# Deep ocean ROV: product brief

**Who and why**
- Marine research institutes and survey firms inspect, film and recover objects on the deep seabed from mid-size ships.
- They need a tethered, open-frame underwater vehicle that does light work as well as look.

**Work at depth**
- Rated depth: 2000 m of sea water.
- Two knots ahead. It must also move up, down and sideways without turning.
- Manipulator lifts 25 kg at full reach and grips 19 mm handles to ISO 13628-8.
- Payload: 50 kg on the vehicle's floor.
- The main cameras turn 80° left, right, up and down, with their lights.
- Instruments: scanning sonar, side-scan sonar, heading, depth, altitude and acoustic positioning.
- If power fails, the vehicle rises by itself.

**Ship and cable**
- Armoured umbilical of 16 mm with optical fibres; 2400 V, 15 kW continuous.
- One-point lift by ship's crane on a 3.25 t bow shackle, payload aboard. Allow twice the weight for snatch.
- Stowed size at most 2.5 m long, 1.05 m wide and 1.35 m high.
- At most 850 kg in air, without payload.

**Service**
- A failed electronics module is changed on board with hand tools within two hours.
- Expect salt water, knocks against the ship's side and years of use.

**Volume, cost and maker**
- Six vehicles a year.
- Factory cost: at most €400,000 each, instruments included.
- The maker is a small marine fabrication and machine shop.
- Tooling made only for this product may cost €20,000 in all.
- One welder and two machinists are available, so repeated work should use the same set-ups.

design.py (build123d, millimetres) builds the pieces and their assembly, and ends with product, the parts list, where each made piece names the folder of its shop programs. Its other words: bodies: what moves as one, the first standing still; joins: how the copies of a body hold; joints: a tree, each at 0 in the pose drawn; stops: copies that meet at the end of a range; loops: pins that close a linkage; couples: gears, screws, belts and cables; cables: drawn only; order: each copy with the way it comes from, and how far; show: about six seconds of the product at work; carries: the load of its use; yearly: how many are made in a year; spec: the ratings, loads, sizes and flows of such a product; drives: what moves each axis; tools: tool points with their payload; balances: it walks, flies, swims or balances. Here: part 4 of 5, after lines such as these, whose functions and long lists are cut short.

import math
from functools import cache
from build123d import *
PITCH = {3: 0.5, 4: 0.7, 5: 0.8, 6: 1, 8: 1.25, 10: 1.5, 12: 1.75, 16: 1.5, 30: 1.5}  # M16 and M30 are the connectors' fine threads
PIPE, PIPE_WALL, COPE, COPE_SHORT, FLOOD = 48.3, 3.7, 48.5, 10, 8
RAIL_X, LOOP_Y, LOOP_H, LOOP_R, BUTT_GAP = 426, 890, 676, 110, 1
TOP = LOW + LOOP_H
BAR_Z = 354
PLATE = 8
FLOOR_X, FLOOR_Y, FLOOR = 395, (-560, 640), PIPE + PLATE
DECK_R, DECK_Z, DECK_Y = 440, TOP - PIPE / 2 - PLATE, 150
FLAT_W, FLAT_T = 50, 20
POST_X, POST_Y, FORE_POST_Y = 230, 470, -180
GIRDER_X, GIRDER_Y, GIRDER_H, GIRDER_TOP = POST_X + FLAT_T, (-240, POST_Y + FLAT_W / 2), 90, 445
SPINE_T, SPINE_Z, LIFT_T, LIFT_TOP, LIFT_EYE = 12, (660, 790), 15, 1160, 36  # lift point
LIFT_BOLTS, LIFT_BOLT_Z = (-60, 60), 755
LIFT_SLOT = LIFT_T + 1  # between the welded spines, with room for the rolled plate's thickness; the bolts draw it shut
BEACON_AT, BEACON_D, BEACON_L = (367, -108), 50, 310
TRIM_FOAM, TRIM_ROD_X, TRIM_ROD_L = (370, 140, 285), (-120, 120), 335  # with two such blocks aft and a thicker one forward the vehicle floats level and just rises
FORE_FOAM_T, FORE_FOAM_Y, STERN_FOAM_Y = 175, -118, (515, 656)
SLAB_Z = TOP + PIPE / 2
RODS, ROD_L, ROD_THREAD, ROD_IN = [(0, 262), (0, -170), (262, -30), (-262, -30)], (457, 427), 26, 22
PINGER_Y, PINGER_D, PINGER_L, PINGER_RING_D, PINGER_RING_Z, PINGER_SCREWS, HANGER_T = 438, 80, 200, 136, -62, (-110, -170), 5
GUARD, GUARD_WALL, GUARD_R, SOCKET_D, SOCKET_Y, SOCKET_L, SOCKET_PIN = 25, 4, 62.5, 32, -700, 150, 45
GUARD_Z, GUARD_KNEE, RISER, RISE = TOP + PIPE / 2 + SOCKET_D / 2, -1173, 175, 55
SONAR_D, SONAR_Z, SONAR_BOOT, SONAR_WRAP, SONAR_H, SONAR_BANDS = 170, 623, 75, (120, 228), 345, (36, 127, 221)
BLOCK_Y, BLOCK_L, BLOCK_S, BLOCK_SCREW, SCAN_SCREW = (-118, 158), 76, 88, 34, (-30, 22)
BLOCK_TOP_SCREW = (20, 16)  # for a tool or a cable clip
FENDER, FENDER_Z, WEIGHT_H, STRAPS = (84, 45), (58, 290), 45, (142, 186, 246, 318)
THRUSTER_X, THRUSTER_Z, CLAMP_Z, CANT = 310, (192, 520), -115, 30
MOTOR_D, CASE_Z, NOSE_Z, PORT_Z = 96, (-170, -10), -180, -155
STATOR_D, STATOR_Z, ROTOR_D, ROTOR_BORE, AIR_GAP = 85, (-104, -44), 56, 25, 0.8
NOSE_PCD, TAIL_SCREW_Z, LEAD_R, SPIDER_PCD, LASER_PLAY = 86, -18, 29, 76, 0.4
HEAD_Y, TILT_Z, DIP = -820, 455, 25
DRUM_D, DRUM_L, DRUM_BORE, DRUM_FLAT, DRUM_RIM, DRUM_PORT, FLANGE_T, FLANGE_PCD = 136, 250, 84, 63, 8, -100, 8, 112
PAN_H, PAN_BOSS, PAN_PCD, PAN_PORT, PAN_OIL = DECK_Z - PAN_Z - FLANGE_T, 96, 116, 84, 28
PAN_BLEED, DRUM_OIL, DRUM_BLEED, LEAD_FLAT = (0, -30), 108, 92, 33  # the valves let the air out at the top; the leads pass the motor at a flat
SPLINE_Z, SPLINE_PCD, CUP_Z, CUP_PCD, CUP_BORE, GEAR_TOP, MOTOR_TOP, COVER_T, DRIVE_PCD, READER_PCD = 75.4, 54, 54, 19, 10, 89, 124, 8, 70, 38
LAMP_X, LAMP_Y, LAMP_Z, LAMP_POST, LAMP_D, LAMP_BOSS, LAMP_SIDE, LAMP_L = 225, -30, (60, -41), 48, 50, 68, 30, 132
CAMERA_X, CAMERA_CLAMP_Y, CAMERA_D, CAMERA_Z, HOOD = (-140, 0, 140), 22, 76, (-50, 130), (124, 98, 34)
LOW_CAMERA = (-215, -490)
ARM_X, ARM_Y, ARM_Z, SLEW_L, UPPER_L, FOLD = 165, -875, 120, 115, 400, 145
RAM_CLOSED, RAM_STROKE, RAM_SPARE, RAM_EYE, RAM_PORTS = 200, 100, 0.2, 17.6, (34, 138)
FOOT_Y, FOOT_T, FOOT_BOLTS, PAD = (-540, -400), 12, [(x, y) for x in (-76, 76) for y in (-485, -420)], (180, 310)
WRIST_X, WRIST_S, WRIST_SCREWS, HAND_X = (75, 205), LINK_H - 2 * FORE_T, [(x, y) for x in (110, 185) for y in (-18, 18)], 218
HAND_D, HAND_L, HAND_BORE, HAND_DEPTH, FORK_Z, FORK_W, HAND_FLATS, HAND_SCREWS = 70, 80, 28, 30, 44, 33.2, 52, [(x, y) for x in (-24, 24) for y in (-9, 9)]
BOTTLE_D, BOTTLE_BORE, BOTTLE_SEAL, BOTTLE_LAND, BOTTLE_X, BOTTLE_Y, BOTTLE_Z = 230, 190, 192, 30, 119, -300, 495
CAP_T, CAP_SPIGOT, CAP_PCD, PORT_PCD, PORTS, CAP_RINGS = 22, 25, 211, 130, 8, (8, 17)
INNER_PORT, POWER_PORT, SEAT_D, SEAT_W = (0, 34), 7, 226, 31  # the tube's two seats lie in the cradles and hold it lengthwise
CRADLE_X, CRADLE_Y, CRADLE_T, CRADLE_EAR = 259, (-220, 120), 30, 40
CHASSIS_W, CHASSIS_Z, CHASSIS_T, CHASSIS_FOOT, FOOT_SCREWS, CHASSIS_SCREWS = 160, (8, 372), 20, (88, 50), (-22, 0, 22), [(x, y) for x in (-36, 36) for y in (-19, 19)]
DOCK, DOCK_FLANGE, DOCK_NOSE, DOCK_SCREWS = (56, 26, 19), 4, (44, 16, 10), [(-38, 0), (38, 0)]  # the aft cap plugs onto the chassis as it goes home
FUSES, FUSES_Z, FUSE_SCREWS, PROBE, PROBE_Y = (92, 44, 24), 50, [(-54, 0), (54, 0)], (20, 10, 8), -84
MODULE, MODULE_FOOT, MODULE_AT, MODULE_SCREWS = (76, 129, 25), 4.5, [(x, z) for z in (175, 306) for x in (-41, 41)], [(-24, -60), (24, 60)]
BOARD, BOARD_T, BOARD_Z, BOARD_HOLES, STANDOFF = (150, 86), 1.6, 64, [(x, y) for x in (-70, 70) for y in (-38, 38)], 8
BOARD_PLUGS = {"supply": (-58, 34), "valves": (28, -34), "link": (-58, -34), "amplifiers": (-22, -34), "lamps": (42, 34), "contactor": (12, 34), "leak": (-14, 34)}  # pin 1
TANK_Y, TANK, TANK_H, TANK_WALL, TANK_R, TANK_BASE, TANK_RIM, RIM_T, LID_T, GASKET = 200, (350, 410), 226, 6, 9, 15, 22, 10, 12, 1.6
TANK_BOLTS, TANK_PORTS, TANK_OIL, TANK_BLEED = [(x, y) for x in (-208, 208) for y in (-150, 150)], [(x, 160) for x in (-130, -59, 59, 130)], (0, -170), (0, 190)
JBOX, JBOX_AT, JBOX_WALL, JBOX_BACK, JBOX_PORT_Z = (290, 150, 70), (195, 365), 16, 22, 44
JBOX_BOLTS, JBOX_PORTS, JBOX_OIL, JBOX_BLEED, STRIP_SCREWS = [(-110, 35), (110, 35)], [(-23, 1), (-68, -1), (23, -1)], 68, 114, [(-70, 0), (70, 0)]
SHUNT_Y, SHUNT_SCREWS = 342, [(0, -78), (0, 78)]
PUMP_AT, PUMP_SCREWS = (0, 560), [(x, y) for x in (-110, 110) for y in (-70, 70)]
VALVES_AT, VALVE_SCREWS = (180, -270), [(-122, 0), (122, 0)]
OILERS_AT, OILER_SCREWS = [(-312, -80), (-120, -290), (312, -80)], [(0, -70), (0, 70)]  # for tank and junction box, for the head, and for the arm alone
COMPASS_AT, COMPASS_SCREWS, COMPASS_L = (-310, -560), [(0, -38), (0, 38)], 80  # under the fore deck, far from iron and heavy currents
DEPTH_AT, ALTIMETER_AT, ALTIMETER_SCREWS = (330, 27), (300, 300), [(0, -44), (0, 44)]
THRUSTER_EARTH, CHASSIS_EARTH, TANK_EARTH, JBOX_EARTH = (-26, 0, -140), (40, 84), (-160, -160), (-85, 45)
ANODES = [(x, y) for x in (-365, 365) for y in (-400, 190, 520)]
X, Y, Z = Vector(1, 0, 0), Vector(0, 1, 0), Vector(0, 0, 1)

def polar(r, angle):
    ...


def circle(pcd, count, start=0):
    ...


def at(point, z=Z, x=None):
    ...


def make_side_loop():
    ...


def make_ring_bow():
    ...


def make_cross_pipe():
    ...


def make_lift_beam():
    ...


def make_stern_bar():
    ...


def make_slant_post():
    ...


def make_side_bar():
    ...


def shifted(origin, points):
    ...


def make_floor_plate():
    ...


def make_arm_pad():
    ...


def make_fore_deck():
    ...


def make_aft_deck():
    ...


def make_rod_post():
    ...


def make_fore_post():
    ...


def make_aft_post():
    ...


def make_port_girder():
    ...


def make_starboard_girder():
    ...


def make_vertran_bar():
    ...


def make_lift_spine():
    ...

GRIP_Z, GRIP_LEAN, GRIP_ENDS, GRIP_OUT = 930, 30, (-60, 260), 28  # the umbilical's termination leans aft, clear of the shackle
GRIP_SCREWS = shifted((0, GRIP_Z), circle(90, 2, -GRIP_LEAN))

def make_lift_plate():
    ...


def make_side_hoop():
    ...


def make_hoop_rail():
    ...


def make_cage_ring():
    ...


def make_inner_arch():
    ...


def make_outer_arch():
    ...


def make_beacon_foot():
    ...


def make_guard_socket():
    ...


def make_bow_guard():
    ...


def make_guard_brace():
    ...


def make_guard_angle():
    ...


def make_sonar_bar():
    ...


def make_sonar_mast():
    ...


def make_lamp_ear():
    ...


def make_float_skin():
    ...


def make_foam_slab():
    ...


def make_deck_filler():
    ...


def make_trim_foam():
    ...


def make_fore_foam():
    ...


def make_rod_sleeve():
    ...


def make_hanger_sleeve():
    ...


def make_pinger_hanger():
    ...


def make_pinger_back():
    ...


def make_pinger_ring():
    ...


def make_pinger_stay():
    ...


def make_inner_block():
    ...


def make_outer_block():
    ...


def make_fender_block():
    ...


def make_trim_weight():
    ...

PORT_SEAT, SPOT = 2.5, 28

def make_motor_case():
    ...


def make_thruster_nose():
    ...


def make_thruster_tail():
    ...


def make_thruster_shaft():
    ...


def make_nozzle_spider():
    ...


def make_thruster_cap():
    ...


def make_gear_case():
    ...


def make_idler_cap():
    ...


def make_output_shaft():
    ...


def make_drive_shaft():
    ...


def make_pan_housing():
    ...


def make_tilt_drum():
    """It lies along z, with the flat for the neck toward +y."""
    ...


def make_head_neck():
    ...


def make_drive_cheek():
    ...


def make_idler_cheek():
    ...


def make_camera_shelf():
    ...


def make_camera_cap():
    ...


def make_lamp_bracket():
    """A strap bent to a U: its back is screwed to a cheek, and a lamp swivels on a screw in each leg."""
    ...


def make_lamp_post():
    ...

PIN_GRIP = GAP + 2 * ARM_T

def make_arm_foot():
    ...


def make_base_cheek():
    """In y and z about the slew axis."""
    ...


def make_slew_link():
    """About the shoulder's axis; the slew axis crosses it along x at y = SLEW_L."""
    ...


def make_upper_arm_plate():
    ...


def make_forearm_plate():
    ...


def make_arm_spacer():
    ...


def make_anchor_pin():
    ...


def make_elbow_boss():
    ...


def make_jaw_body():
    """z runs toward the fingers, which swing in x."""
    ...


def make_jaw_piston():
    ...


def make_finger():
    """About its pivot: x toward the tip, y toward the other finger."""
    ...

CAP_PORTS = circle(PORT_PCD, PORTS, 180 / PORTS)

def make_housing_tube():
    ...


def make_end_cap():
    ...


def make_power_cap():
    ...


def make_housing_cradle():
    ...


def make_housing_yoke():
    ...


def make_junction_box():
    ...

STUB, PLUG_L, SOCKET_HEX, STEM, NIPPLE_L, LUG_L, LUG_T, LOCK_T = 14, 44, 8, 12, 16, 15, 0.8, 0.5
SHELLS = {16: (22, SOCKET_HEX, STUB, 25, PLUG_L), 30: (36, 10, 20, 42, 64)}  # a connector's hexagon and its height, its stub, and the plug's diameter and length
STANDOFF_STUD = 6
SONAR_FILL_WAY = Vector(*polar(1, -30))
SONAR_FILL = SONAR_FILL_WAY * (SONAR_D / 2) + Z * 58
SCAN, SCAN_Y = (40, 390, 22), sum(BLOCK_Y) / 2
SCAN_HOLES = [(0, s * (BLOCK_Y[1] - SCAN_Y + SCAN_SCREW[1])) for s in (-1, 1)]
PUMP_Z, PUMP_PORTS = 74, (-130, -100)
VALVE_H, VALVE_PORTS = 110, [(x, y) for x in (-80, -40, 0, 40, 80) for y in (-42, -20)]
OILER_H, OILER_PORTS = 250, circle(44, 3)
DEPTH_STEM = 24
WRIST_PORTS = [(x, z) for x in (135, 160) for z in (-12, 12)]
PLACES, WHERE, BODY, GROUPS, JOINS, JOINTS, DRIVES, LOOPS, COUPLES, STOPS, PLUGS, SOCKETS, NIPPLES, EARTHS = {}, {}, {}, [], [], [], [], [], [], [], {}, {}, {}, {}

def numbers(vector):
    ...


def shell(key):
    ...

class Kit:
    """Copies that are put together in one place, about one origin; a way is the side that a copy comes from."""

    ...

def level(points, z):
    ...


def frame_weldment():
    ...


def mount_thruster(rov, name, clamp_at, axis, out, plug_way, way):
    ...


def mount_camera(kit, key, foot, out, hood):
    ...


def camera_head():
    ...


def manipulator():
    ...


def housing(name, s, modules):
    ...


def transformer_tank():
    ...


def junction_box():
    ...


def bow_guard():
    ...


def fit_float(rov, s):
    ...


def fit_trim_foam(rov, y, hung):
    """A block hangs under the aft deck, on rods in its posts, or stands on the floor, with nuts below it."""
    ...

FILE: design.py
def vehicle():
    rov = Kit()
    rov.take("frame", frame_weldment())

    def bolt_down(piece, place, screw, points, way, then=None):
        rov.put(piece, Pos(*place, FLOOR), way, 900)
        rov.screws(screw, level(shifted(place, points), FLOOR + 8), Z, then=then)

    for s in (1, -1):
        for y in BLOCK_Y:
            centre = Vector(s * RAIL_X, y, BAR_Z)
            rov.put("Inner block", at(centre, s * Y, -s * X), [-s * X * 26, -Z * 80, s * X * 300])
            outer = rov.put("Outer block", at(centre, -s * Y, s * X), s * X, 100)
            rov.screws("Screw M6x16", [(WHERE[outer] * Pos(BLOCK_TOP_SCREW[0], BLOCK_S / 2, BLOCK_TOP_SCREW[1])).position], Z)
            rov.screws("Screw M6x65", [centre + Vector(-s * BLOCK_S / 2, 0, z) for z in (-BLOCK_SCREW, BLOCK_SCREW)], -s * X, then=[-Z * 130, s * X * 400], washers=True)
    for p in ANODES:
        bolt_down("Anode", p, "Screw M8x16", [(0, 0)], [Z * 5, X * p[0]], [Z * 10, X * p[0]])
    rov.take("tank", transformer_tank(), -Y, 1400)  # from the bow, between the fore posts with 42 to spare a side
    rov.screws("Screw M8x25", level(shifted((0, TANK_Y), TANK_BOLTS), FLOOR + TANK_BASE), Z, washers=True)
    for k in range(len(TANK_PORTS)):
        rov.plug_in(("tank", k))
    for y in reversed(CRADLE_Y):
        rov.put("Housing cradle", at((0, y, BOTTLE_Z), -Y, X), -Y, 1200)
    fit_trim_foam(rov, FORE_FOAM_Y, False)
    bolt_down("Valve pack", VALVES_AT, "Screw M8x16", VALVE_SCREWS, -Y)
    rov.plug("valves", (VALVES_AT[0] + 20, VALVES_AT[1] + 30, FLOOR + VALVE_H - 10), Z)
    for p in OILERS_AT:
        bolt_down("Oil compensator", p, "Screw M6x16", OILER_SCREWS, *([X * math.copysign(1, p[0])] if abs(p[0]) > GIRDER_X else [-Y, [-X * 75, -Y * 900]]))
    rov.put("Depth sensor", Pos(*DEPTH_AT, FLOOR), [Z * 30, X * 300])
    rov.put("Nut M12", at((*DEPTH_AT, PIPE), -Z), -Z, 25)
    rov.plug("depth", (*DEPTH_AT, FLOOR + 90), Z)
    bolt_down("Altimeter", ALTIMETER_AT, "Screw M6x16", ALTIMETER_SCREWS, [Z * 45, X * 300])
    rov.plug("altimeter", (*ALTIMETER_AT, FLOOR + 100), Z)
    rov.take("junction box", junction_box(), [Y * 240, Z * 140, -X * 300])
    rov.screws("Screw M8x30", [(FLAT_T / 2 - GIRDER_X, JBOX_AT[0] + u, JBOX_AT[1] + v) for u, v in JBOX_BOLTS], X, then=[X * 60, Z * 200, Y * 900])
    for k in range(len(JBOX_PORTS)):
        rov.plug_in(("junction", k))
    for y in STERN_FOAM_Y:
        fit_trim_foam(rov, y, True)
    bolt_down("Hydraulic pump", PUMP_AT, "Screw M8x16", PUMP_SCREWS, Y, [Z * 160, Y * 600])
    rov.plug("pump", (PUMP_AT[0] + 110, PUMP_AT[1], FLOOR + PUMP_Z + 62), Z)
    rov.put("Shunt regulator", Pos(GIRDER_X, SHUNT_Y, GIRDER_TOP), X)
    rov.screws("Screw M8x25", level(shifted((GIRDER_X, SHUNT_Y), SHUNT_SCREWS), GIRDER_TOP + 8), Z)
    rov.plug("shunt", (GIRDER_X - 40, SHUNT_Y + 45, GIRDER_TOP + 50), -X)
    over_cradle = [Z * 23, -Y * 1300]
    rov.take("drive housing", housing("drive", -1, ["Servo amplifier"] * 7 + ["Lamp dimmer"]), over_cradle)
    rov.take("control housing", housing("control", 1, ["Head amplifier", "Head amplifier", "Side scan receiver", "Insulation monitor", "Fibre multiplexer", "Converter"]), over_cradle)
    for y in reversed(CRADLE_Y):
        rov.put("Housing yoke", at((0, y, BOTTLE_Z), -Y, X), over_cradle)
        rov.screws("Screw M8x110", [(s * GIRDER_X, y, BOTTLE_Z + CRADLE_EAR) for s in (-1, 1)], Z, washers=True)
    for s, side in ((1, "port"), (-1, "starboard")):
        for z, row, plug_way in zip(THRUSTER_Z, ("lower", "upper"), (Z, -Z)):
            mount_thruster(rov, f"{side} {row}", Vector(s * THRUSTER_X, POST_Y, z), Y, s * X, plug_way, s * X)
        across, up = polar(1, CANT)
        axis = Vector(-s * up, 0, across)
        mount_thruster(rov, f"{side} vertran", Vector(s * RAIL_X, 0, TOP) + Vector(s * across, 0, up) * CLAMP_Z, axis, -Y, -Y, axis)
    lift = Kit()
    lift.put("Lift plate", at((-LIFT_T / 2, 0, 0), X, Y))
    lift.put("Umbilical grip", at((-LIFT_T / 2, 0, GRIP_Z), -X, -Vector(0, *polar(1, -GRIP_LEAN))), -X)
    lift.screws("Screw M10x25", [(-LIFT_T / 2 - 10, *p) for p in GRIP_SCREWS], -X)
    rov.take("lift plate", lift, Z, 600)
    face = LIFT_SLOT / 2 + SPINE_T
    rov.screws("Screw M16x60", [(face, y, LIFT_BOLT_Z) for y in LIFT_BOLTS], X)
    rov.step([rov.copy("Nut M16", at((-face, y, LIFT_BOLT_Z), -X)) for y in LIFT_BOLTS], -X, 25)
    rov.put("Compass", at((*COMPASS_AT, DECK_Z), -Z, X), -Z, 100)
    rov.screws("Screw M6x16", level(shifted(COMPASS_AT, COMPASS_SCREWS), DECK_Z - 8), -Z)
    rov.plug("compass", (*COMPASS_AT, DECK_Z - COMPASS_L), -Z)
    mount_camera(rov, "low camera", (*LOW_CAMERA, FLOOR), Z, True)
    base, fore = manipulator()
    rov.take("arm", base, -Y, 900)
    rov.screws("Screw M10x40", level(shifted((ARM_X, 0), FOOT_BOLTS), FLOOR + FOOT_T), Z, then=[Z * 130, -Y * 800])
    rov.take("camera head", camera_head(), [-Z * 55, -Y * 900])
    rov.screws("Screw M6x20", level(shifted((0, HEAD_Y), circle(PAN_PCD, 4, 45)), DECK_Z + PLATE), Z)
    for s in (1, -1):
        rov.put("Beacon", Pos(s * BEACON_AT[0], BEACON_AT[1], SLAB_Z + PLATE), [-Y * 100, Z * 400])
        rov.screws("Screw M8x20", [(s * BEACON_AT[0], BEACON_AT[1], SLAB_Z)], -Z, then=[-Z * 55, s * X * 300])
        scan = Vector(s * (RAIL_X + SCAN_SCREW[0]), SCAN_Y, BAR_Z - BLOCK_S / 2)
        rov.put("Side scan", Pos(scan), s * X, 200)
        rov.screws("Screw M6x40", [scan + Vector(*p, -SCAN[2]) for p in SCAN_HOLES], -Z)
        rov.plug(("side scan", s), scan + Vector(0, SCAN[1] / 2, -SCAN[2] / 2 - 2), Y)
    for s in (-1, 1):
        fit_float(rov, s)
    rov.take("guard", bow_guard(), -Y, 600)
    for s in (1, -1):
        pin = Vector(s * RAIL_X, SOCKET_Y - SOCKET_PIN, GUARD_Z)
        rov.screws("Screw M6x40", [pin + X * (s * SOCKET_D / 2)], s * X)
        rov.put("Nut M6", at(pin - X * (s * SOCKET_D / 2), -s * X), -s * X, 15)
    post = rov.kit(Pos(RAIL_X, -LOOP_Y, 0) * Rot(0, 0, 225))
    post.steps = rov.steps
    blocks = [post.put(piece, Pos(PIPE / 2 + FENDER[0] / 2, 0, z), X) for piece, z in zip(("Fender block", "Trim weight"), FENDER_Z)]
    for z in STRAPS:
        post.put("Fender strap", Pos(0, 0, z), join="tie", to=["Side loop-1", blocks[z > FENDER_Z[1]]], in_place="tied")
    post.put("Pipe tie", Pos(0, 0, 412), join="tie", to=["Side loop-1"], in_place="tied")
    bend = Vector(0, *polar(1, 135))
    rov.put("Corner tie", at(Vector(RAIL_X, LOOP_R - LOOP_Y, TOP - LOOP_R) + bend * LOOP_R, X.cross(bend)), join="tie", to=["Side loop-1"], in_place="tied")
    rov.put("Pipe tie", WHERE["Side bar-1"] * Pos(0, 0, 42), join="tie", to=["Side bar-1"], in_place="tied")
    for k in (1, 2):
        for z in (130, 165, 400, 545):
            rov.put("Pipe tie", WHERE[f"Slant post-{k}"] * Pos(0, 0, z), join="tie", to=[f"Slant post-{k}"], in_place="tied")
    return rov, fore


THRUSTERS, HEAD_DRIVES, RAMS, INSIDES, BOARDS = {}, {}, {}, {}, {}
ROV, FOREARM = vehicle()


# Cables and hoses: each runs along a polygon with rounded corners
#
# Supply rails
#   2400 V three-phase, 400 Hz, 3.8 A, 5.3 A peak: umbilical, junction box, tank plug 1 (all on 3 kV connectors), transformer (22 kVA)
#   150 V DC, 96 A, 138 A peak: rectifier, main fuses and contactor (160 A); tank plug 2 (160 A, 25 mm2) to the drive housing's dock and fuse block, where each amplifier and the dimmer has its fuse and lead; plug 4 to the shunt regulator
#   150 V DC, 3 A, ahead of the contactor: tank plug 3, which also carries the contactor's coil, to the control housing's converter and insulation monitor
#   24 V DC, 16 A: converter in the control housing; by the link cable to the drive housing
# Drives
#   six thrusters (13 A, 20 A peak) and their resolvers, and the pump (10 A): a servo amplifier each (25 A peak), at the drive housing's aft plugs
#   the controls cap thrust to hold the whole 150 V bus at 90 A; the rails above are sized for everything at full
#   pan and tilt motors (3 A peak) and their absolute encoders: a head amplifier each, at the control housing's fore plugs; it holds the range, and takes commands and reports the angle on a serial line to the multiplexer
#   ten valve coils (0.33 A, two at a time): the drive housing's control board, by the valve cable; unpowered valves hold the arm, so there are no brakes
#   six lamps (1.25 A): the lamp dimmer (120 V), at the drive housing's fore plugs; lamps, thrusters and transformer need the sea to cool them, and run on deck only for a short test
# Sensors
#   four cameras, sonar, depth sensor, altimeter, compass and two transponders: fibre multiplexer, which passes their 24 V on; side-scan arrays: their receiver, and its Ethernet lead to the multiplexer
#   a leak probe at the bottom of each housing: its board's leak plug; both boards report on the RS-485 link to the multiplexer
# Earth
#   a core of the umbilical and of each power cable ends on a stud in the junction box, the tank, the housings and the thrusters, and on the earth contact of lamps, pump and shunt regulator
# Stop
#   the stop button and the insulation monitor at the surface open the 2400 V contactor; if telemetry fails, the boards drop the amplifiers' enable line and the coil of the 150 V contactor
#   the insulation monitor on board watches the 150 V bus, reports to the multiplexer, and has its relay in that coil's lead
#   the thermal switches in the transformer's windings lie in the same lead; when the board reports the coil dead, the surface opens the 2400 V contactor
#   one kind of board serves both housings; the coil hangs on the control housing's, and the other's contactor plug stays free
# The ties that hold the cables to the frame and the hoses to the arm are left out
CABLES = []
RED, ORANGE, TETHER, LEAD, EARTH = "#d8261f rubber", "#e8561c rubber", "#e8c81e rubber", "black rubber", "green-yellow rubber"


def lay(d, finish, *way):
    """A body's name among the corners holds for those after it."""
    body, corners = "frame", []
    for item in way:
        if isinstance(item, str):
            body = item
        else:
            corners.append((body, Vector(item)))
    legs = [b[1] - a[1] for a, b in zip(corners, corners[1:])]
    bends = [False, *(a.get_angle(b) > 0.1 for a, b in zip(legs, legs[1:])), False]
    room = [leg.length / (2 if bends[k] and bends[k + 1] else 1) for k, leg in enumerate(legs)]
    through = [(*corners[0], legs[0])]
    for k, (body, corner) in enumerate(corners[1:-1]):
        reach = min(room[k], room[k + 1]) * bends[k + 1]
        through += [(body, corner - legs[k].normalized() * reach, legs[k]), (body, corner + legs[k + 1].normalized() * reach, legs[k + 1])]
    through.append((*corners[-1], legs[-1]))
    apart = [p for p, q in zip(through, through[1:]) if (p[1] - q[1]).length > d / 2] + through[-1:]
    CABLES.append({"d": d, "finish": finish, "through": [[body, numbers(p), numbers(leg.normalized())] for body, p, leg in through[:1] + apart[1:]]})


def on(name, x=0, y=0, z=0):
    return (WHERE[name] * Pos(x, y, z)).position


def plug(key, out=40):
    _, _, stub_l, _, length = shell(key)
    return [on(PLUGS[key], z=z) for z in (stub_l, length, length + out)]


def behind(key, *depths, x=0, y=0):
    """Places in line with a socket's stem, from its inner end on."""
    return [on(SOCKETS[key], x, y, -STEM - z) for z in (0, *depths)]


def nipple(key, out=25):
    return on(NIPPLES[key], z=NIPPLE_L), on(NIPPLES[key], z=NIPPLE_L + out)


def lug(key, out=14):
    return on(EARTHS[key], LUG_L + out, z=2.1), on(EARTHS[key], LUG_L, z=2.1)


def into(end):
    return end[::-1]


def side(s, *corners):
    return [(s * x, y, z) for x, y, z in corners]


# Umbilical, power and fibres
UNDER_DECK, OVER_TANK, BESIDE_TANK = 648, 345, 218
OVER_HEAD, BEHIND_HEAD = DECK_Z - 8, -480  # outside the room that the camera head sweeps
GRIP_END, GRIP_BELOW = (on("Umbilical grip-1", 0, y, GRIP_OUT) for y in (GRIP_ENDS[0], -200))
lay(16, TETHER, GRIP_END, GRIP_BELOW, *[(GRIP_END.X, y, UNDER_DECK) for y in (GRIP_BELOW.Y, 218)], *into(plug(("junction", 0), UNDER_DECK - 514)))
lay(12, ORANGE, *plug(("junction", 1), 50), (-BESIDE_TANK, 300, 166), (-BESIDE_TANK, 320, 440), *into(plug(("tank", 0), 45)))
lay(6, ORANGE, *plug(("junction", 2)), (-BESIDE_TANK, 175, 198), (-BESIDE_TANK, 205, 300), (-BESIDE_TANK, 215, OVER_TANK), (60, 215, OVER_TANK), (94, 280, 370), *into(plug(("control", "aft", 5), 46)))
lay(22, ORANGE, *plug(("tank", 1), 75.2), *into(plug(("drive", "aft", POWER_PORT))[:2]))
lay(10, ORANGE, *plug(("tank", 2), 97), *into(plug(("control", "aft", 4))[:2]))
lay(10, ORANGE, *plug(("tank", 3), 35), (80, 400, 430), *into(plug("shunt", 90)))
lay(10, ORANGE, *plug(("drive", "fore", 3), 70), *into(plug(("control", "fore", 0), 70)))

# Thrusters and pump
for s, name, vertran, upper, lower in ((1, "port", 0, 1, 5), (-1, "starboard", 3, 2, 4)):
    lay(10, RED, *plug(("drive", "aft", vertran), 70), *side(s, (150, 310, 630), (212, 230, UNDER_DECK), (212, -290, UNDER_DECK), (346, -290, 608)), *into(plug(f"{name} vertran", 60)))
    lay(10, RED, *plug(("drive", "aft", upper), 140), *side(s, (150, 430, 530), (195, 426, 338), (275, 375, 335)), *into(plug(f"{name} upper", 52)))
    lay(10, RED, *plug(("drive", "aft", lower), 70), *side(s, (-150 * s, 400, 470), (150, 430, 400), (215, 420, 325))[s < 0:], *into(plug(f"{name} lower")))
lay(10, RED, *plug(("drive", "aft", 6), 60), (-80, 410, 435), (-60, 425, 350), *into(plug("pump", 110)))
lay(10, RED, *plug(("drive", "fore", 0), 120), (330, -570, 400), (330, -440, 215), (330, -260, 250), *into(plug("valves", 90)))

# Sensors
for s, k in ((1, 0), (-1, 3)):
    lay(6, LEAD, *plug(("control", "aft", k), 30), *side(s, (180, 285, 625), (290, 300, 625), (385, 310, 500)), *into(plug(("side scan", s), 50)))
lay(6, LEAD, *plug(("control", "aft", 6), 55), (BESIDE_TANK, 290, 400), (BESIDE_TANK, 300, 290), *into(plug("altimeter", 90)))
lay(6, LEAD, *plug(("control", "aft", 7), 30), (BESIDE_TANK, 240, 400), (BESIDE_TANK, 200, 300), *into(plug("depth", 110)))
NOTCH = [(40, 945, UNDER_DECK), (20, 945, 800)]
lay(6, LEAD, *plug(("control", "aft", 1), 80), (100, 370, UNDER_DECK), (200, 410, UNDER_DECK), (200, 850, UNDER_DECK), *NOTCH, *into(plug(("transponder", 1), 50)))
UNDER_RAIL = [(456, 450, 654), (452, 300, 676), (449, 100, 680), (450, -300, 680), (460, -460, 672), (445, -570, 658), (340, -760, 656), (170, -880, 656)]
lay(6, TETHER, *plug(("control", "aft", 2), 100), (170, 400, UNDER_DECK), (300, 440, UNDER_DECK), *UNDER_RAIL, *[(x, -y, z) for x, y, z in NOTCH], *into(plug(("transponder", -1), 50)))
lay(8, LEAD, *plug("sonar", 50), (0, -1100, 1050), (20, -965, 950), (60, -950, 830), (70, -945, UNDER_DECK), (200, -700, UNDER_DECK), (190, BEHIND_HEAD, UNDER_DECK), *into(plug(("control", "fore", 3), 110)))
lay(8, ORANGE, *plug("low camera"), (-215, -298, 250), (-150, -470, 300), *into(plug(("control", "fore", 7), 60)))
lay(6, LEAD, *plug("compass", 40), (-150, BEHIND_HEAD - 40, 545), (-60, BEHIND_HEAD, 540), *into(plug(("control", "fore", PORTS), 100)))
for s, k in ((1, 2), (-1, 1)):
    lay(6, LEAD, *plug(("bow lamp", s), 30), *side(s, (385, -985, 720), (385, -880, 640), (300, -600, 630)), *into(plug(("drive", "fore", k), 100)))

# Camera head: its leads hang in loops that are long enough for pan and tilt
PAN_BIGHT = [(105, -840, OVER_HEAD), (240, -770, OVER_HEAD), (230, -600, OVER_HEAD), (70, -590, OVER_HEAD), (60, BEHIND_HEAD, OVER_HEAD)]  # slack for the turn round the pan housing
lay(8, LEAD, *plug("pan", 190), *into(plug(("control", "fore", 1), 60)))
lay(8, TETHER, "pan", *plug("tilt", 30), (-60, -905, 590), (70, -905, 610), "frame", *PAN_BIGHT, *into(plug(("control", "fore", 2), 60)))
for x, k in zip(CAMERA_X, (6, 5, 4)):
    lay(8, RED, "tilt", *plug(("camera", x), 42), (0.6 * x - 20, -560, 75), "frame", (on(PLUGS["control", "fore", k]).X / 2 - 30, -420, 75), (on(PLUGS["control", "fore", k]).X, -424, 330), *into(plug(("control", "fore", k), 50)))
for (s, row), k in {(-1, 0): 7, (-1, 1): 6, (1, 1): 5, (1, 0): 4}.items():
    lay(6, LEAD, "tilt", *plug(("lamp", s, row), 40), (s * (280 - 25 * row), -630, 235), "frame", (s * 50 - 20, -600 + 10 * row, 215), (s * 20 - 60, -520 + 20 * row, 120 - 40 * row), *into(plug(("drive", "fore", k), 70)))

# Hoses: pressure and return, ten to the arm, and the compensators' oil
for x, end in zip(PUMP_PORTS, (-80, -50)):
    top, port = Vector(PUMP_AT[0] + x, PUMP_AT[1], FLOOR + PUMP_Z + 64), Vector(VALVES_AT[0] + end, VALVES_AT[1] + 35, FLOOR + VALVE_H)
    z = 195 + end
    lay(10, LEAD, top, top + Z * (z - 70), (100, 450, z + 105), (205, 440, z), (205, -140, z), (205, port.Y + 12, z + 130), Vector(port.X, port.Y, z + 130), port)
ARM_TOP = ARM_Z + PIN_GRIP / 2 + 16
for k, (x, y) in enumerate(VALVE_PORTS):
    port, lane = Vector(VALVES_AT[0] + x, VALVES_AT[1] + y, FLOOR + VALVE_H), 7 * (k - 4.5)
    start = [port, port + Z * (62 + 8 * (k % 2))]
    bight = [(360 + lane, -360, 300), (375 + lane, -590, 310), (ARM_X + lane, -620, 245)]  # slack for the slew
    trunk = [*start, *bight, "slew", (ARM_X + lane, -780, 215), (ARM_X + 20 + lane, -820, ARM_TOP + 5), "shoulder", (ARM_X + 20 + lane, ARM_Y - 22 - lane / 2, ARM_TOP + 5), (ARM_X - 70, ARM_Y - 22 - lane / 2, ARM_TOP + 5)]
    if k < 4:
        x, z = WRIST_PORTS[k]
        end = FOREARM.point((x, WRIST_S / 2 + 8, z))
        out = end + FOREARM.way(Y) * (22 + 8 * (z < 0))
        lay(6, LEAD, *trunk, (ARM_X - UPPER_L + 40, ARM_Y - 20 + lane / 2, ARM_TOP + 5), (ARM_X - UPPER_L - 30, ARM_Y - 30 + lane / 2, ARM_TOP + 5), "elbow", (ARM_X - UPPER_L - 40, ARM_Y + 30, ARM_TOP + 5), (out.X, out.Y, ARM_TOP + 15), out, end)
    else:
        ram_ = ("shoulder", "elbow", "slew")[k // 2 - 2]
        end, out, beside = (on(RAMS[ram_], RAM_PORTS[k % 2] + u, v) for u, v in ((0, 24), (0, 50), (50, 68)))
        over = [(beside.X + 40, ARM_Y - lane, ARM_TOP + 5)][:beside.X < 50] + [(beside.X, beside.Y, ARM_TOP + 5), ram_ + " barrel", beside]
        lay(6, LEAD, *(start if ram_ == "slew" else trunk + over), ram_ + " barrel", out, end)


def outlet(oiler, k, out):
    top = Vector(*OILERS_AT[oiler], FLOOR + OILER_H) + OILER_PORTS[k]
    return top, top + Z * out


lay(6, "clear", *outlet(0, 1, 175), *into(nipple("junction")))
lay(6, "clear", *outlet(0, 0, 30), (-150, -60, 347), (-40, -30, 370), *into(nipple("tank")))
lay(6, "clear", *outlet(1, 1, 30), (-10, -350, 340), (-10, BEHIND_HEAD + 20, 440), (-10, BEHIND_HEAD + 20, OVER_HEAD), (-30, nipple("pan")[1].Y, OVER_HEAD), *into(nipple("pan")))
lay(6, "clear", *outlet(1, 2, 30), (10, -360, 340), (10, BEHIND_HEAD + 20, 470), (10, BEHIND_HEAD + 25, 560), (-55, BEHIND_HEAD + 35, 610), *side(-1, *into(PAN_BIGHT)), "pan", (-70, -915, 620), (60, -915, 595), *into(nipple("tilt", 50)))
lay(6, "clear", *outlet(2, 1, 24), (305, -270, 330), *[(VALVES_AT[0] - 20, VALVES_AT[1] + 35, FLOOR + VALVE_H + z) for z in (160, 0)])

# Leads inside the thrusters, the head, the junction box and the tank
STEM_R = MOTOR_D / 2 - PORT_SEAT - STEM
for name, unit in THRUSTERS.items():
    lay(2, EARTH, *map(unit.point, [(STEM_R, -3, PORT_Z), (18, -3, PORT_Z), (8, -27, PORT_Z), (-14, -27, PORT_Z + 7)]), *lug(name, 7))
    lay(4, RED, *map(unit.point, [(STEM_R, 0, PORT_Z), (12, 0, PORT_Z), (0, LEAD_R + 1.5, PORT_Z - 4), (0, LEAD_R + 1.5, STATOR_Z[0] - 7)]))
    lay(2, LEAD, *map(unit.point, [(STEM_R, 0, PORT_Z), (15, 0, PORT_Z), (15, 0, -142)]))
for name, fixed in (("pan", "frame"), ("tilt", "pan")):
    unit, top = HEAD_DRIVES[name], MOTOR_TOP + COVER_T
    for k in range(-2, 3):
        lane, finish, (y, z) = 1.6 * k, *((RED, (20, 121)) if abs(k) < 2 else (LEAD, (6, top + 10)))
        if name == "pan":
            way = [(lane, DRUM_D / 2 - PORT_SEAT - STEM, FLANGE_T + PAN_PORT), (lane, LEAD_FLAT + 4, FLANGE_T + PAN_PORT), (lane, LEAD_FLAT + 4, 148), *level([polar(35 + lane, a) for a in range(135, 406, 45)], 148)]
            way = [unit.point(p) for p in way]
        else:
            way = [p + unit.way(X) * lane for p in behind("tilt", DRUM_FLAT - STEM)]
        lay(1.5, finish, fixed, *way, unit.point((lane, y, 148)), unit.point((lane, y, z)))
for k, (x, s) in enumerate(JBOX_PORTS):
    lay(6, ORANGE, *[on("Junction box-1", u * x, s * y, z) for u, y, z in ((1, JBOX[1] / 2 - STEM, JBOX_PORT_Z), (1, 42, JBOX_PORT_Z), (0.75, 20, JBOX_BACK + 14), (0.75, 12, JBOX_BACK + 14))])
lay(2, EARTH, *[on("Junction box-1", JBOX_PORTS[0][0] - 8, y, JBOX_PORT_Z) for y in (JBOX[1] / 2 - STEM, JBOX_EARTH[1])], *lug("junction", 20))
lay(3, EARTH, *behind(("tank", 0), 25, x=-8), on("Tank base-1", -155, 60, 225), lug("tank", 22)[0] + Z * 160, *lug("tank", 22))
lay(8, ORANGE, *behind(("tank", 0), 30), on("Transformer-1", -118, 130, 165))
for x in (-90, 0, 90):
    lay(8, ORANGE, on("Transformer-1", x, -150, 155), on("Transformer-1", x, -200, 155), on("Rectifier-1", x, 0, 130))
lay(2, "grey rubber", on("Transformer-1", 20, -150, 155), on("Transformer-1", 20, -200, 155), on("Rectifier-1", 20, 0, 130))  # from the thermal switches to the contactor's coil
for k, d, lane in ((1, 9, -6), (1, 9, 6), (2, 8, 0), (3, 8, 0)):
    lay(d, RED, *behind(("tank", k), 28, x=lane), *[on("Rectifier-1", 0.9 * TANK_PORTS[k][0] + lane, 0, z) for z in (209.6, 130)])

# Leads inside the housings: the module, or the board's plug, that each socket reaches, the aft ones through the dock; and the board's plug for each module
WIRING = {"drive": {"fore": ("valves", 7, 7, "link", 7, 7, 7, 7), "aft": (0, 1, 2, 3, 4, 5, 6)}, "control": {"fore": (4, 0, 1, 4, 4, 4, 4, 4, 4), "aft": (2, 4, 4, 2, 5, 4, 4, 4)}}
SIGNALS = {"drive": {**dict.fromkeys(range(7), "amplifiers"), 7: "lamps"}, "control": {0: "amplifiers", 1: "amplifiers", 4: "link"}}
MULTIPLEXER, CONVERTER, MONITOR, OVER_MODULES = 4, 5, 3, 58


def inside(name, *points):
    return [INSIDES[name, "fore"].point(p) for p in points]


def face_of(module):
    return 1 if module in BOARD_PLUGS or module < len(MODULE_AT) else -1


def terminal(name, module, end, lane):
    """The corner over a module's plug or the board's, and the plug."""
    if module in BOARD_PLUGS:
        x, y = BOARD_PLUGS[module]
        return [on(BOARDS[name], x + 2.5 * lane, y, z) for z in (30, BOARD_T + 2)]
    x, z = MODULE_AT[module % len(MODULE_AT)]
    return inside(name, *[(x + lane, face_of(module) * y, z + 40 * end) for y in (OVER_MODULES, CHASSIS_T / 2 + MODULE[2])])


def round_chassis(name, s, z):
    """From its upper face to the lower."""
    return inside(name, *[(s * x, y, z) for x, y in ((66, 54), (88, 20), (88, -20), (66, -54))])


def dock(name, face, x, out=OVER_MODULES):
    return inside(name, *[(x, face * y, CHASSIS_Z[1] + DOCK[2] / 2) for y in (DOCK[1] / 2, out)])


def fuse(x, z, out=OVER_MODULES):
    return inside("drive", *[(x, -y, FUSES_Z + z) for y in (CHASSIS_T / 2 + FUSES[2], out)])


def fore_pin(name, k):
    x, y = [*CAP_PORTS, INNER_PORT][k]
    return [*behind((name, "fore", k), 46), *inside(name, (x, math.copysign(OVER_MODULES, y), 45))]


def to_dock(name, k, d, finish, lane=(0, 0)):
    """From an aft socket to the side of the dock's plug."""
    cap, (x, y), high = INSIDES[name, "aft"], CAP_PORTS[k], DOCK[2] - d / 2
    end = (math.copysign(DOCK[0] / 2, x), 0.3 * y + lane[1]) if abs(x) > abs(y) else (0.8 * x, math.copysign(DOCK[1] / 2, y))
    lay(d, finish, *[cap.point(p) for p in [*((x + lane[0], y + lane[1], z) for z in (STEM - CAP_T - CAP_SPIGOT, -1.5 * d, high)), (*end, high)]])


for name, ends in WIRING.items():
    finish = RED if name == "drive" else LEAD
    for k, module in enumerate(ends["fore"]):
        gap = round_chassis(name, 1, 78 + 5 * (k % 4)) if face_of(module) < 0 and (k < PORTS / 2 or k == PORTS) else []
        lay(4, finish, *fore_pin(name, k), *gap, *terminal(name, module, -1, k % 2 if module in BOARD_PLUGS else 5 * (k - 4)))
    for k, module in enumerate(ends["aft"]):
        to_dock(name, k, 4, finish)
        lay(4, finish, *dock(name, face_of(module), 6 * (k - 3.5)), *terminal(name, module, 1, 5 * (k - 3.5)))
    for n, (module, output) in enumerate(SIGNALS[name].items()):
        gap = round_chassis(name, -1, 60 + 4 * module) if face_of(module) < 0 else []
        lay(2, "grey rubber", *into(terminal(name, output, 1, n if output == "amplifiers" else 1)), *gap, *terminal(name, module, -1, -24))
    lay(2, "grey rubber", *into(terminal(name, "leak", 1, 0)), *round_chassis(name, 1, 70), *inside(name, (0, PROBE_Y, 30), (0, PROBE_Y, PROBE[2])))
    lay(3, EARTH, *dock(name, -1, -26, 66), *inside(name, (0, -66, CHASSIS_EARTH[1])), *lug(name, 25))
to_dock("drive", POWER_PORT, 3, EARTH, (9, -4))
for s in (-1, 1):
    to_dock("drive", POWER_PORT, 9, ORANGE, (2.5 * s + 2, 4.5 * s + 1))
    lay(9, ORANGE, *dock("drive", -1, 14 + 5 * s, 72), *into(fuse(14 + 5 * s, 10, 72)))
for module in SIGNALS["drive"]:
    gap = into(round_chassis("drive", 1 if module % 2 else -1, 36 + 6 * module)) if face_of(module) > 0 else []
    lay(4, ORANGE, *fuse(math.copysign(6 + 4 * module, module % 2 - 0.5), -10), *gap, *terminal("drive", module, -1, 24))
lay(4, ORANGE, *fore_pin("drive", 3), *terminal("drive", "supply", 1, 1))
for module in range(CONVERTER):  # 24 V goes from module to module, and data to the multiplexer
    gap = round_chassis("control", -1, 96) if module == MONITOR else []
    lay(4, ORANGE, *into(terminal("control", module, 1, 24)), *gap, *terminal("control", module + 1, 1, -24))
    if module < MULTIPLEXER:
        lay(2, "grey rubber", *into(terminal("control", module, -1, 12)), *round_chassis("control", -1, 84 + 2.5 * module), *terminal("control", MULTIPLEXER, -1, 16 + 2.5 * module))
lay(4, ORANGE, *into(terminal("control", "supply", 1, 1)), *round_chassis("control", 1, 60), *terminal("control", CONVERTER, -1, 0))
lay(2, LEAD, *into(terminal("control", "contactor", 1, 0)), *terminal("control", MONITOR, -1, 0))
for lane, finish in ((0, LEAD), (6, ORANGE), (12, EARTH)):  # the coil, the bus and earth
    lay(2, finish, *dock("control", 1, 12 + lane), *terminal("control", MONITOR, 1, lane))

# Pieces
ALU, SOFT_ALU, SHEET_ALU, STEEL, POM = "aluminium 6061-T6", "aluminium 6061-T4", "aluminium 5052-H32", "stainless steel 316", "acetal (POM)"
GREY, YELLOW, BLACK, SLATE, BRIGHT = "#929391 paint", "#f2b007 plastic", "#1d1e21 anodised aluminium", "#33373d anodised aluminium", "stainless steel"
BLACK_PLASTIC, WHITE_PLASTIC, RUBBER = "#1b1c1e plastic", "#eeeee6 plastic", "black rubber"


def made(material, finish, *names):
    return {n: {"folder": n.lower().replace(" ", "_"), "material": material, "finish": finish} for n in names}


def bought(what, material, finish, grams, **words):
    return {"bought": what, "material": material, "finish": finish, "grams": grams, **words}


def thread(d, start, way, length, male=False):
    return {"male": male, "d": d, "pitch": PITCH[d], "from": numbers(Vector(start)), "to": numbers(Vector(start) + way * length)}


def stub(start, way):
    return thread(16, start, way, STUB, True)


def connector(socket, plug_, size, kind, rating, socket_grams, plug_grams):
    _, high, stub_l, _, _ = SHELLS[size]
    return {socket: bought(f"{kind} bulkhead connector M{size} x 1.5, {rating}", STEEL, BRIGHT, socket_grams, threads=[thread(size, (0, 0, 0), -Z, STEM, True), thread(size, (0, 0, high), Z, stub_l, True)]),
            plug_: bought(f"{kind} plug with locking sleeve, {rating}", "acetal and neoprene", "#d8261f plastic", plug_grams, threads=[thread(size, (0, 0, 0.5), Z, stub_l - 0.5)])}


THRUSTER_MOTOR = "frameless brushless motor 85 x 60, 12 poles, 150 V, 13 A, 8 N m at 1800 rpm in oil"
HEAD_MOTOR = "frameless torque motor 50 x 14 for running in oil, 24 V, 0.42 N m, Hall sensors"
REDUCER = "strain wave reducer size 17 for running in oil, cup set, 100 to 1, 24 N m"
TAPER = "taper roller bearing 32005, 25 x 47 x 15"
RAM = "subsea hydraulic cylinder 25/12 x 100, eye ends 14 for bushes, 210 bar"
WRIST = "hydraulic wrist motor 12.5 cm3, 25 N m, with two-way rotary union, 210 bar"
SONAR = "scanning sonar 675 and 1200 kHz with stepper motor, 24 V 15 W, 3000 m"
LAMP, CAMERA = "subsea lamp 120 V 150 W with earth contact, 3000 m", "subsea video camera 24 V 6 W, 3000 m"
RESOLVER, ENCODER, FACE_SEAL = "frameless resolver, size 15", "potted multi-turn absolute magnetic encoder, ring 20 x 8 and reader, 8192 steps", "mechanical face seal 16, carbon on ceramic"

PIECES = {
    **made(SOFT_ALU, GREY, "Side loop", "Ring bow", "Side hoop", "Bow guard", "Inner arch", "Outer arch"),
    **made(ALU, GREY, "Cross pipe", "Lift beam", "Stern bar", "Slant post", "Side bar", "Hoop rail", "Guard socket", "Guard brace", "Guard angle", "Sonar bar", "Sonar mast", "Lamp ear", "Cage ring", "Beacon foot"),
    **made(ALU, GREY, "Arm pad", "Rod post", "Fore post", "Aft post", "Port girder", "Starboard girder", "Vertran bar", "Lift spine"),
    **made(SHEET_ALU, "#6c6f6e paint", "Floor plate"),
    **made(SHEET_ALU, "#d9b512 paint", "Fore deck", "Aft deck"),
    **made(STEEL, BRIGHT, "Lift plate", "Pinger hanger", "Pinger back", "Pinger ring", "Pinger stay", "Thruster shaft", "Output shaft", "Drive shaft", "Lamp post", "Lamp bracket"),
    **made(STEEL, BRIGHT, "Arm spacer", "Anchor pin", "Elbow boss", "Jaw piston", "Finger"),
    **made("HDPE", YELLOW, "Float skin"),
    **made("foam", "#d3dde6 plastic", "Foam slab", "Deck filler"),
    **made("foam", "#26282b plastic", "Trim foam", "Fore foam"),
    **made("PVC", "grey plastic", "Rod sleeve", "Hanger sleeve"),
    **made("HDPE", "#e9eef2 plastic", "Inner block", "Outer block"),
    **made("HDPE", BLACK_PLASTIC, "Housing cradle", "Housing yoke"),
    **made("oak", "oak", "Fender block"),
    **made("mild steel S235", "black paint", "Trim weight"),
    **made(ALU, SLATE, "Motor case", "Thruster nose", "Thruster tail"),
    **made(ALU, BLACK, "Nozzle spider", "Pan housing", "Tilt drum", "Head neck", "Drive cheek", "Idler cheek", "Camera shelf", "Housing tube", "End cap", "Power cap", "Junction box"),
    **made(ALU, BLACK, "Arm foot", "Base cheek", "Slew link", "Forearm plate", "Jaw body", "Thruster cap", "Camera cap"),
    **made(ALU, SLATE, "Upper arm plate"),
    **made(ALU, "anodised aluminium", "Gear case", "Idler cap", "Drive case", "Drive cover", "Ram clevis", "Chassis", "Chassis foot", "Junction frame"),
    **made("PA6", "#26282b plastic", "Nozzle"),
    **made(ALU, "#55585c anodised aluminium", "Propeller"),
    **made(POM, BLACK_PLASTIC, "Propeller cone", "Thruster saddle", "Camera saddle", "Camera hood"),
    **made(POM, WHITE_PLASTIC, "Compensator piston"),
    **made("PTFE", WHITE_PLASTIC, "Lamp diffuser"),
    **made("stainless steel 304", BRIGHT, "Compensator spring"),
    **made(SHEET_ALU, "#232426 paint", "Tank base", "Tank wall", "Tank rim", "Tank lid"),
    **made("rubber NBR", RUBBER, "Tank gasket", "Junction gasket"),
    **made("acrylic", "clear", "Junction lid"),
    **made("FR4", "green", "Control board"),
    "Float core": bought("buoyancy module of precast syntactic foam blocks, 0.4 g/cm3, bonded, machined and pressure-tested for 2000 m, 182 l", "epoxy resin", "#e6e0c8 plastic", 72700),
    "Thruster stator": bought(THRUSTER_MOTOR, "laminated silicon steel", "steel", 1050),
    "Thruster windings": bought(THRUSTER_MOTOR, "copper, potted", "copper", 620),
    "Thruster rotor": bought(THRUSTER_MOTOR, "steel ring with neodymium magnets", "nickel", 890),
    "Resolver stator": bought(RESOLVER, "laminated silicon steel", "steel", 60),
    "Resolver rotor": bought(RESOLVER, "laminated silicon steel", "copper", 18),
    "Seal seat": bought(FACE_SEAL, "ceramic", "white plastic", 10),
    "Seal cup": bought(FACE_SEAL, "rubber NBR", RUBBER, 1),
    "Seal ring": bought(FACE_SEAL, "carbon and stainless steel", "blackened steel", 30),
    "Diaphragm": bought("rolling diaphragm 66 x 58, fabric reinforced", "rubber NBR", RUBBER, 12),
    "Head stator": bought(HEAD_MOTOR, "laminated silicon steel", "steel", 69),
    "Head windings": bought(HEAD_MOTOR, "copper, potted", "copper", 45),
    "Head rotor": bought(HEAD_MOTOR, "steel ring with neodymium magnets", "nickel", 49),
    "Circular spline": bought(REDUCER, "cast iron", "grey steel", 75),
    "Flexspline": bought(REDUCER, "alloy steel", "bright steel", 30),
    "Wave generator": bought(REDUCER, "bearing steel", "bright steel", 45, threads=[thread(3, (4, 0, 8.8), X, 5.4)]),
    "Encoder ring": bought(ENCODER, "stainless steel", "steel", 12),
    "Encoder reader": bought(ENCODER, "potted electronics", BLACK_PLASTIC, 12),
    "Lip seal": bought("rotary shaft seal 25 x 52 x 7, type AS, nbr", "rubber", RUBBER, 20),
    "Circlip 25": bought("stainless circlip DIN 471 25 x 1.2", "stainless spring steel", BRIGHT, 2),
    "Taper cone": bought(TAPER, "bearing steel", "bright steel", 74),
    "Taper cup": bought(TAPER, "bearing steel", "bright steel", 36),
    "Shim ring": bought("shim ring 25 x 35 x 0.5, DIN 988", "spring steel", "steel", 1.8),
    "Cup screw": bought("socket screw M5 x 10, ISO 4762, class 12.9", "alloy steel", "blackened steel", 2.8, threads=[thread(5, (0, 0, 0), -Z, 10, True)]),
    "Circlip 12": bought("stainless circlip DIN 471 12 x 1", "stainless spring steel", BRIGHT, 0.5),
    "Idler bush": bought("underwater polymer bush 25 x 28 x 16.5, flange 35", "plastic", WHITE_PLASTIC, 4),
    "Pivot bush": bought("underwater polymer bush 16 x 18 x 12, flange 24", "plastic", WHITE_PLASTIC, 1.3),
    "Finger bush": bought("underwater polymer bush 8 x 10 x 8", "plastic", WHITE_PLASTIC, 0.3),
    "Eye bush": bought("bronze-backed PTFE bush 12 x 14 x 15, for sea water, 140 MPa", "bronze", "bronze", 5),
    "Pivot screw": bought("shoulder screw 16 x 12, M12, ISO 7379, A4, with locking patch", STEEL, BRIGHT, 72, threads=[thread(12, (0, 0, 0), -Z, 18, True)]),
    "Ram barrel": bought(RAM, STEEL, "#2a2c30 paint", 560),
    "Ram rod": bought(RAM, STEEL, "chrome", 240),
    "Wrist motor": bought(WRIST, "aluminium and steel", BLACK, 2100, threads=[thread(8, (*p, s * WRIST_S / 2), -s * Z, 13) for p in WRIST_SCREWS for s in (-1, 1)]),
    "Wrist flange": bought(WRIST, STEEL, BRIGHT, 620, threads=[thread(6, p, -Z, 11.5) for p in HAND_SCREWS]),
    "Lamp": bought(LAMP, "aluminium", "#4a4f58 anodised aluminium", 420, threads=[thread(8, (LAMP_SIDE, 0, LAMP_BOSS), -X, 15), stub((0, 0, LAMP_L), Z)]),
    "Lamp glass": bought(LAMP, "glass", "clear", 25),
    "Camera": bought(CAMERA, "aluminium", BLACK, 1400, threads=[stub((0, 0, CAMERA_Z[1]), Z)]),
    "Camera port": bought(CAMERA, "glass", "clear", 60),

    "Sonar case": bought(SONAR, "aluminium", "#f2c00c paint", 6500, threads=[stub((0, 0, SONAR_H), Z)]),
    "Sonar boot": bought(SONAR, "polyurethane", "#24272c plastic", 1300, threads=[thread(8, SONAR_FILL - SONAR_FILL_WAY, -SONAR_FILL_WAY, 5)]),
    "Sonar transducer": bought(SONAR, "piezo ceramic", "brass", 400),
    "Sonar wrap": bought("clamp liner, neoprene sheet 2 mm", "rubber CR", RUBBER, 150),
    "Band clamp": bought("worm drive band clamp 12 x 190, W5", STEEL, BRIGHT, 60),
    "Transponder": bought("acoustic transponder 24 V 5 W, 3000 m", "aluminium", BLACK, 2200, threads=[stub((0, 0, -PINGER_L), -Z), *(thread(6, (0, -PINGER_D / 2, z), Y, 14) for z in PINGER_SCREWS)]),
    "Beacon": bought("self-contained recovery beacon, 3000 m", "aluminium", SLATE, 1200, threads=[thread(8, (0, 0, 0), Z, 16)]),
    "Side scan": bought("side-scan sonar array 910 kHz, 3000 m", "polyurethane", "#1f5c9c plastic", 900, threads=[stub((0, SCAN[1] / 2, -SCAN[2] / 2 - 2), Y)]),
    "Depth sensor": bought("pressure sensor 250 bar, 24 V", STEEL, "chrome", 550, threads=[thread(12, (0, 0, 0), -Z, DEPTH_STEM, True), stub((0, 0, 90), Z)]),
    "Altimeter": bought("acoustic altimeter 500 kHz, 24 V 2 W", "aluminium", "#55585c anodised aluminium", 900, threads=[stub((0, 0, 100), Z)]),
    "Hydraulic pump": bought("oil-filled hydraulic power unit, brushless 150 V 1.5 kW, 160 bar, 4 l/min", "aluminium and steel", SLATE, 17000, threads=[stub((110, 0, PUMP_Z + 62), Z)]),
    "Valve pack": bought("oil-filled valve pack, five 4/3 solenoid valves with load checks, reliefs, flow controls and one reducing valve, 24 V", "aluminium and steel", BLACK, 9500, threads=[stub((20, 30, VALVE_H - 10), Z)]),
    "Oil compensator": bought("spring oil compensator 1.6 l, 0.5 bar, three self-closing couplings", "acetal and stainless steel", "#3b3f45 plastic", 3300),
    "Transformer": bought("three-phase transformer 22 kVA, 400 Hz, 2400 V to 110 V, with 100 C thermal switches in the windings", "laminated silicon steel and copper", "copper", 90000),
    "Rectifier": bought("rectifier with contactor and fuses, 150 V 160 A", "aluminium", "aluminium", 5800),
    "Shunt regulator": bought("oil-filled shunt regulator 170 V, 1 kW", "aluminium", BLACK, 2600, threads=[stub((-40, 45, 50), -X)]),
    "Terminal strip": bought("high-voltage terminal strip with fibre splice tray", "PA6", "#b8862b plastic", 160),
    "Servo amplifier": bought("brushless servo amplifier 40 to 180 V, 15 A, 25 A peak, resolver input, PWM command", "aluminium", "#2d4f8a paint", 440),
    "Head amplifier": bought("brushless servo amplifier 20 to 60 V, 8 A, encoder input, position control, RS-485, enable input", "aluminium", "#2d4f8a paint", 280),
    "Lamp dimmer": bought("six-channel lamp dimmer with fuses, 150 V in, 120 V 3 A each", "aluminium", BLACK_PLASTIC, 380),
    "Fibre multiplexer": bought("fibre multiplexer, four video and twelve serial channels, Ethernet, 24 V 10 W", "aluminium", "aluminium", 350),
    "Converter": bought("DC converter 150 V to 24 V, 400 W", "aluminium", "aluminium", 520),
    "Side scan receiver": bought("side-scan sonar transceiver, two channels, Ethernet, 24 V 12 W", "aluminium", "aluminium", 400),
    "Insulation monitor": bought("insulation monitor for 150 V DC with trip relay, RS-485, 24 V 3 W", "aluminium", "#c0281e paint", 250),
    "Compass": bought("subsea heading and attitude sensor 24 V 2 W, 3000 m", "aluminium", BLACK, 450, threads=[stub((0, 0, COMPASS_L), Z)]),
    "Fuse block": bought("distribution block 160 A with eight fuses 25 A, 250 V DC", "PA6", BLACK_PLASTIC, 260),
    "Dock plug": bought("floating blind-mate plug, two contacts 160 A, 24 of 25 A, 48 for signals, two for fibres", "PA6", "grey plastic", 150),
    "Dock socket": bought("blind-mate socket, two contacts 160 A, 24 of 25 A, 48 for signals, two for fibres", "PA6", "grey plastic", 120),
    "Leak probe": bought("leak probe, two gilded contacts, self-adhesive", "PA6", "blue plastic", 3),
    "Relief valve": bought("pressure relief valve 0.7 bar with vacuum test port, M16 x 1.5, 6000 m", STEEL, BRIGHT, 60, threads=[thread(16, (0, 0, 0), -Z, STEM, True)]),
    **connector("Socket", "Plug", 16, "wet-mate", "12 contacts, 20 A", 65, 35),
    **connector("Fibre socket", "Fibre plug", 16, "subsea fibre-optic", "two single-mode fibres", 65, 35),
    **connector("Power socket", "Power plug", 30, "subsea power", "two contacts of 160 A and earth, 600 V", 260, 150),
    **connector("High-voltage socket", "High-voltage plug", 30, "subsea high-voltage", "three contacts of 3 kV, earth and two fibres", 260, 150),
    "Earth lug": bought("crimp ring terminal M4, 2.5 mm2", "copper", "tin", 1),
    "Lock washer": bought("toothed lock washer DIN 6798 A 4.3, A4", STEEL, BRIGHT, 0.2),
    "Hose nipple": bought("hose nipple M8 for 6 mm hose, with bonded seal and clip", STEEL, BRIGHT, 12, threads=[thread(8, (0, 0, 0), -Z, PLATE, True)]),
    "Fill valve": bought("self-closing oil fill valve M8, with bonded seal", STEEL, BRIGHT, 4.5, threads=[thread(8, (0, 0, 0), -Z, PLATE, True)]),
    "Oil way plug": bought("port plug M5 x 8 with sealant coat, 350 bar, A4", STEEL, BRIGHT, 1, threads=[thread(5, (0, 0, 0), -Z, 8, True)]),
    "Collar plug": bought("screw plug with collar M8 x 8, with locking patch, A4", STEEL, BRIGHT, 4.5, threads=[thread(8, (0, 0, 0), -Z, PLATE, True)]),
    "Propeller screw": bought("socket screw M6 x 30 with locking patch DIN 267-28, A4", STEEL, BRIGHT, 9, threads=[thread(6, (0, 0, 0), -Z, 30, True)]),
    "Level pin": bought("grooved pin 6 x 60, ISO 8745, A4", STEEL, BRIGHT, 13),
    "Heat pad": bought("self-adhesive thermal gap pad 3 mm, 12 W/m K, with a slip film", "silicone", "grey rubber", 47),
    "Umbilical grip": bought("umbilical termination with bend restrictor for 16 mm armoured cable, 30 kN", STEEL, BRIGHT, 2200),
    "Anode": bought("zinc anode 100 x 40", "zinc", "zinc", 370),
    "Standoff": bought("hexagon standoff M3 x 8, male and female", "brass", "nickel", 1.5, threads=[thread(3, (0, 0, 0), -Z, STANDOFF_STUD, True), thread(3, (0, 0, STANDOFF), -Z, 6)]),
    "Fender strap": bought("cable tie 16 x 400, nylon", "PA6", "#2a2d31 plastic", 10),
    "Pipe tie": bought("cable tie 14 x 200, nylon", "PA6", BLACK_PLASTIC, 4),
    "Corner tie": bought("cable tie 10 x 200, nylon", "PA6", BLACK_PLASTIC, 3),
    "Guard tie": bought("cable tie 10 x 120, nylon", "PA6", BLACK_PLASTIC, 2),
    "Washer M8 large": bought("large washer ISO7093 M8, 24 x 2, A4", STEEL, BRIGHT, 6),
    "Washer M12 large": bought("large washer ISO7093 M12, 37 x 3, A4", STEEL, BRIGHT, 22),
    **{name: {"bought": f"ROD M12x{length}", "material": STEEL, "finish": BRIGHT} for name, length in zip(("Hanger rod", "Float rod", "Trim rod"), (*ROD_L, TRIM_ROD_L))},
}
PIECES["Rod post"]["threads"] = [thread(12, (0, 0, PIPE), -Z, ROD_THREAD), thread(12, (0, 0, 1 - PLATE), Z, ROD_THREAD)]
PIECES["Band clamp"]["flexible"] = True
STANDARD = {"Screw": "ISO4762", "Sunk screw": "ISO10642", "Set screw": "ISO4026", "Nut": "ISO7040", "Washer": "ISO7089", "Dowel": "ISO2338", "O-ring": "ORING"}
# Screws and set screws without a patch or a lock nut go in with thread locker
for piece in PLACES:
    kind, _, size = piece.rpartition(" ")
    if kind in STANDARD:
        PIECES[piece] = {"bought": f"{STANDARD[kind]} {size}", **({"material": "rubber NBR", "finish": RUBBER} if kind == "O-ring" else {"material": STEEL, "finish": BRIGHT})}
    elif kind.startswith("Bearing"):
        PIECES[piece] = {"bought": kind.upper()}


def copies(piece, shape):
    return [place * shape for place in PLACES[piece]]


if __name__ == "__main__":
    assembly = Compound(children=[
        *copies("Side loop", make_side_loop()),  # Side loop
        *copies("Ring bow", make_ring_bow()),  # Ring bow
        *copies("Side hoop", make_side_hoop()),  # Side hoop
        *copies("Bow guard", make_bow_guard()),  # Bow guard
        *copies("Inner arch", make_inner_arch()),  # Inner arch
        *copies("Outer arch", make_outer_arch()),  # Outer arch
        *copies("Cross pipe", make_cross_pipe()),  # Cross pipe
        *copies("Lift beam", make_lift_beam()),  # Lift beam
        *copies("Stern bar", make_stern_bar()),  # Stern bar
        *copies("Slant post", make_slant_post()),  # Slant post
        *copies("Side bar", make_side_bar()),  # Side bar
        *copies("Hoop rail", make_hoop_rail()),  # Hoop rail
        *copies("Guard socket", make_guard_socket()),  # Guard socket
        *copies("Guard brace", make_guard_brace()),  # Guard brace
        *copies("Guard angle", make_guard_angle()),  # Guard angle
        *copies("Sonar bar", make_sonar_bar()),  # Sonar bar
        *copies("Sonar mast", make_sonar_mast()),  # Sonar mast
        *copies("Lamp ear", make_lamp_ear()),  # Lamp ear
        *copies("Cage ring", make_cage_ring()),  # Cage ring
        *copies("Beacon foot", make_beacon_foot()),  # Beacon foot
        *copies("Arm pad", make_arm_pad()),  # Arm pad
        *copies("Rod post", make_rod_post()),  # Rod post
        *copies("Fore post", make_fore_post()),  # Fore post
        *copies("Aft post", make_aft_post()),  # Aft post
        *copies("Port girder", make_port_girder()),  # Port girder
        *copies("Starboard girder", make_starboard_girder()),  # Starboard girder
        *copies("Vertran bar", make_vertran_bar()),  # Vertran bar
        *copies("Lift spine", make_lift_spine()),  # Lift spine
        *copies("Floor plate", make_floor_plate()),  # Floor plate
        *copies("Fore deck", make_fore_deck()),  # Fore deck
        *copies("Aft deck", make_aft_deck()),  # Aft deck
        *copies("Lift plate", make_lift_plate()),  # Lift plate
        *copies("Pinger hanger", make_pinger_hanger()),  # Pinger hanger
        *copies("Pinger back", make_pinger_back()),  # Pinger back
        *copies("Pinger ring", make_pinger_ring()),  # Pinger ring
        *copies("Pinger stay", make_pinger_stay()),  # Pinger stay
        *copies("Thruster shaft", make_thruster_shaft()),  # Thruster shaft
        *copies("Output shaft", make_output_shaft()),  # Output shaft
        *copies("Drive shaft", make_drive_shaft()),  # Drive shaft
        *copies("Lamp post", make_lamp_post()),  # Lamp post
        *copies("Lamp bracket", make_lamp_bracket()),  # Lamp bracket
        *copies("Arm spacer", make_arm_spacer()),  # Arm spacer
        *copies("Anchor pin", make_anchor_pin()),  # Anchor pin
        *copies("Elbow boss", make_elbow_boss()),  # Elbow boss
        *copies("Jaw piston", make_jaw_piston()),  # Jaw piston
        *copies("Finger", make_finger()),  # Finger
        *copies("Float skin", make_float_skin()),  # Float skin
        *copies("Foam slab", make_foam_slab()),  # Foam slab
        *copies("Deck filler", make_deck_filler()),  # Deck filler
        *copies("Trim foam", make_trim_foam()),  # Trim foam
        *copies("Fore foam", make_fore_foam()),  # Fore foam
        *copies("Rod sleeve", make_rod_sleeve()),  # Rod sleeve
        *copies("Hanger sleeve", make_hanger_sleeve()),  # Hanger sleeve
        *copies("Inner block", make_inner_block()),  # Inner block
        *copies("Outer block", make_outer_block()),  # Outer block
        *copies("Housing cradle", make_housing_cradle()),  # Housing cradle
        *copies("Housing yoke", make_housing_yoke()),  # Housing yoke
        *copies("Fender block", make_fender_block()),  # Fender block
        *copies("Trim weight", make_trim_weight()),  # Trim weight
        *copies("Motor case", make_motor_case()),  # Motor case
        *copies("Thruster nose", make_thruster_nose()),  # Thruster nose
        *copies("Thruster tail", make_thruster_tail()),  # Thruster tail
        *copies("Nozzle spider", make_nozzle_spider()),  # Nozzle spider
        *copies("Pan housing", make_pan_housing()),  # Pan housing
        *copies("Tilt drum", make_tilt_drum()),  # Tilt drum
        *copies("Head neck", make_head_neck()),  # Head neck
        *copies("Drive cheek", make_drive_cheek()),  # Drive cheek
        *copies("Idler cheek", make_idler_cheek()),  # Idler cheek
        *copies("Camera shelf", make_camera_shelf()),  # Camera shelf
        *copies("Housing tube", make_housing_tube()),  # Housing tube
        *copies("End cap", make_end_cap()),  # End cap
        *copies("Power cap", make_power_cap()),  # Power cap
        *copies("Junction box", make_junction_box()),  # Junction box
        *copies("Arm foot", make_arm_foot()),  # Arm foot
        *copies("Base cheek", make_base_cheek()),  # Base cheek
        *copies("Slew link", make_slew_link()),  # Slew link
        *copies("Forearm plate", make_forearm_plate()),  # Forearm plate
        *copies("Jaw body", make_jaw_body()),  # Jaw body
        *copies("Thruster cap", make_thruster_cap()),  # Thruster cap
        *copies("Camera cap", make_camera_cap()),  # Camera cap
        *copies("Upper arm plate", make_upper_arm_plate()),  # Upper arm plate
        *copies("Gear case", make_gear_case()),  # Gear case
        *copies("Idler cap", make_idler_cap()),  # Idler cap
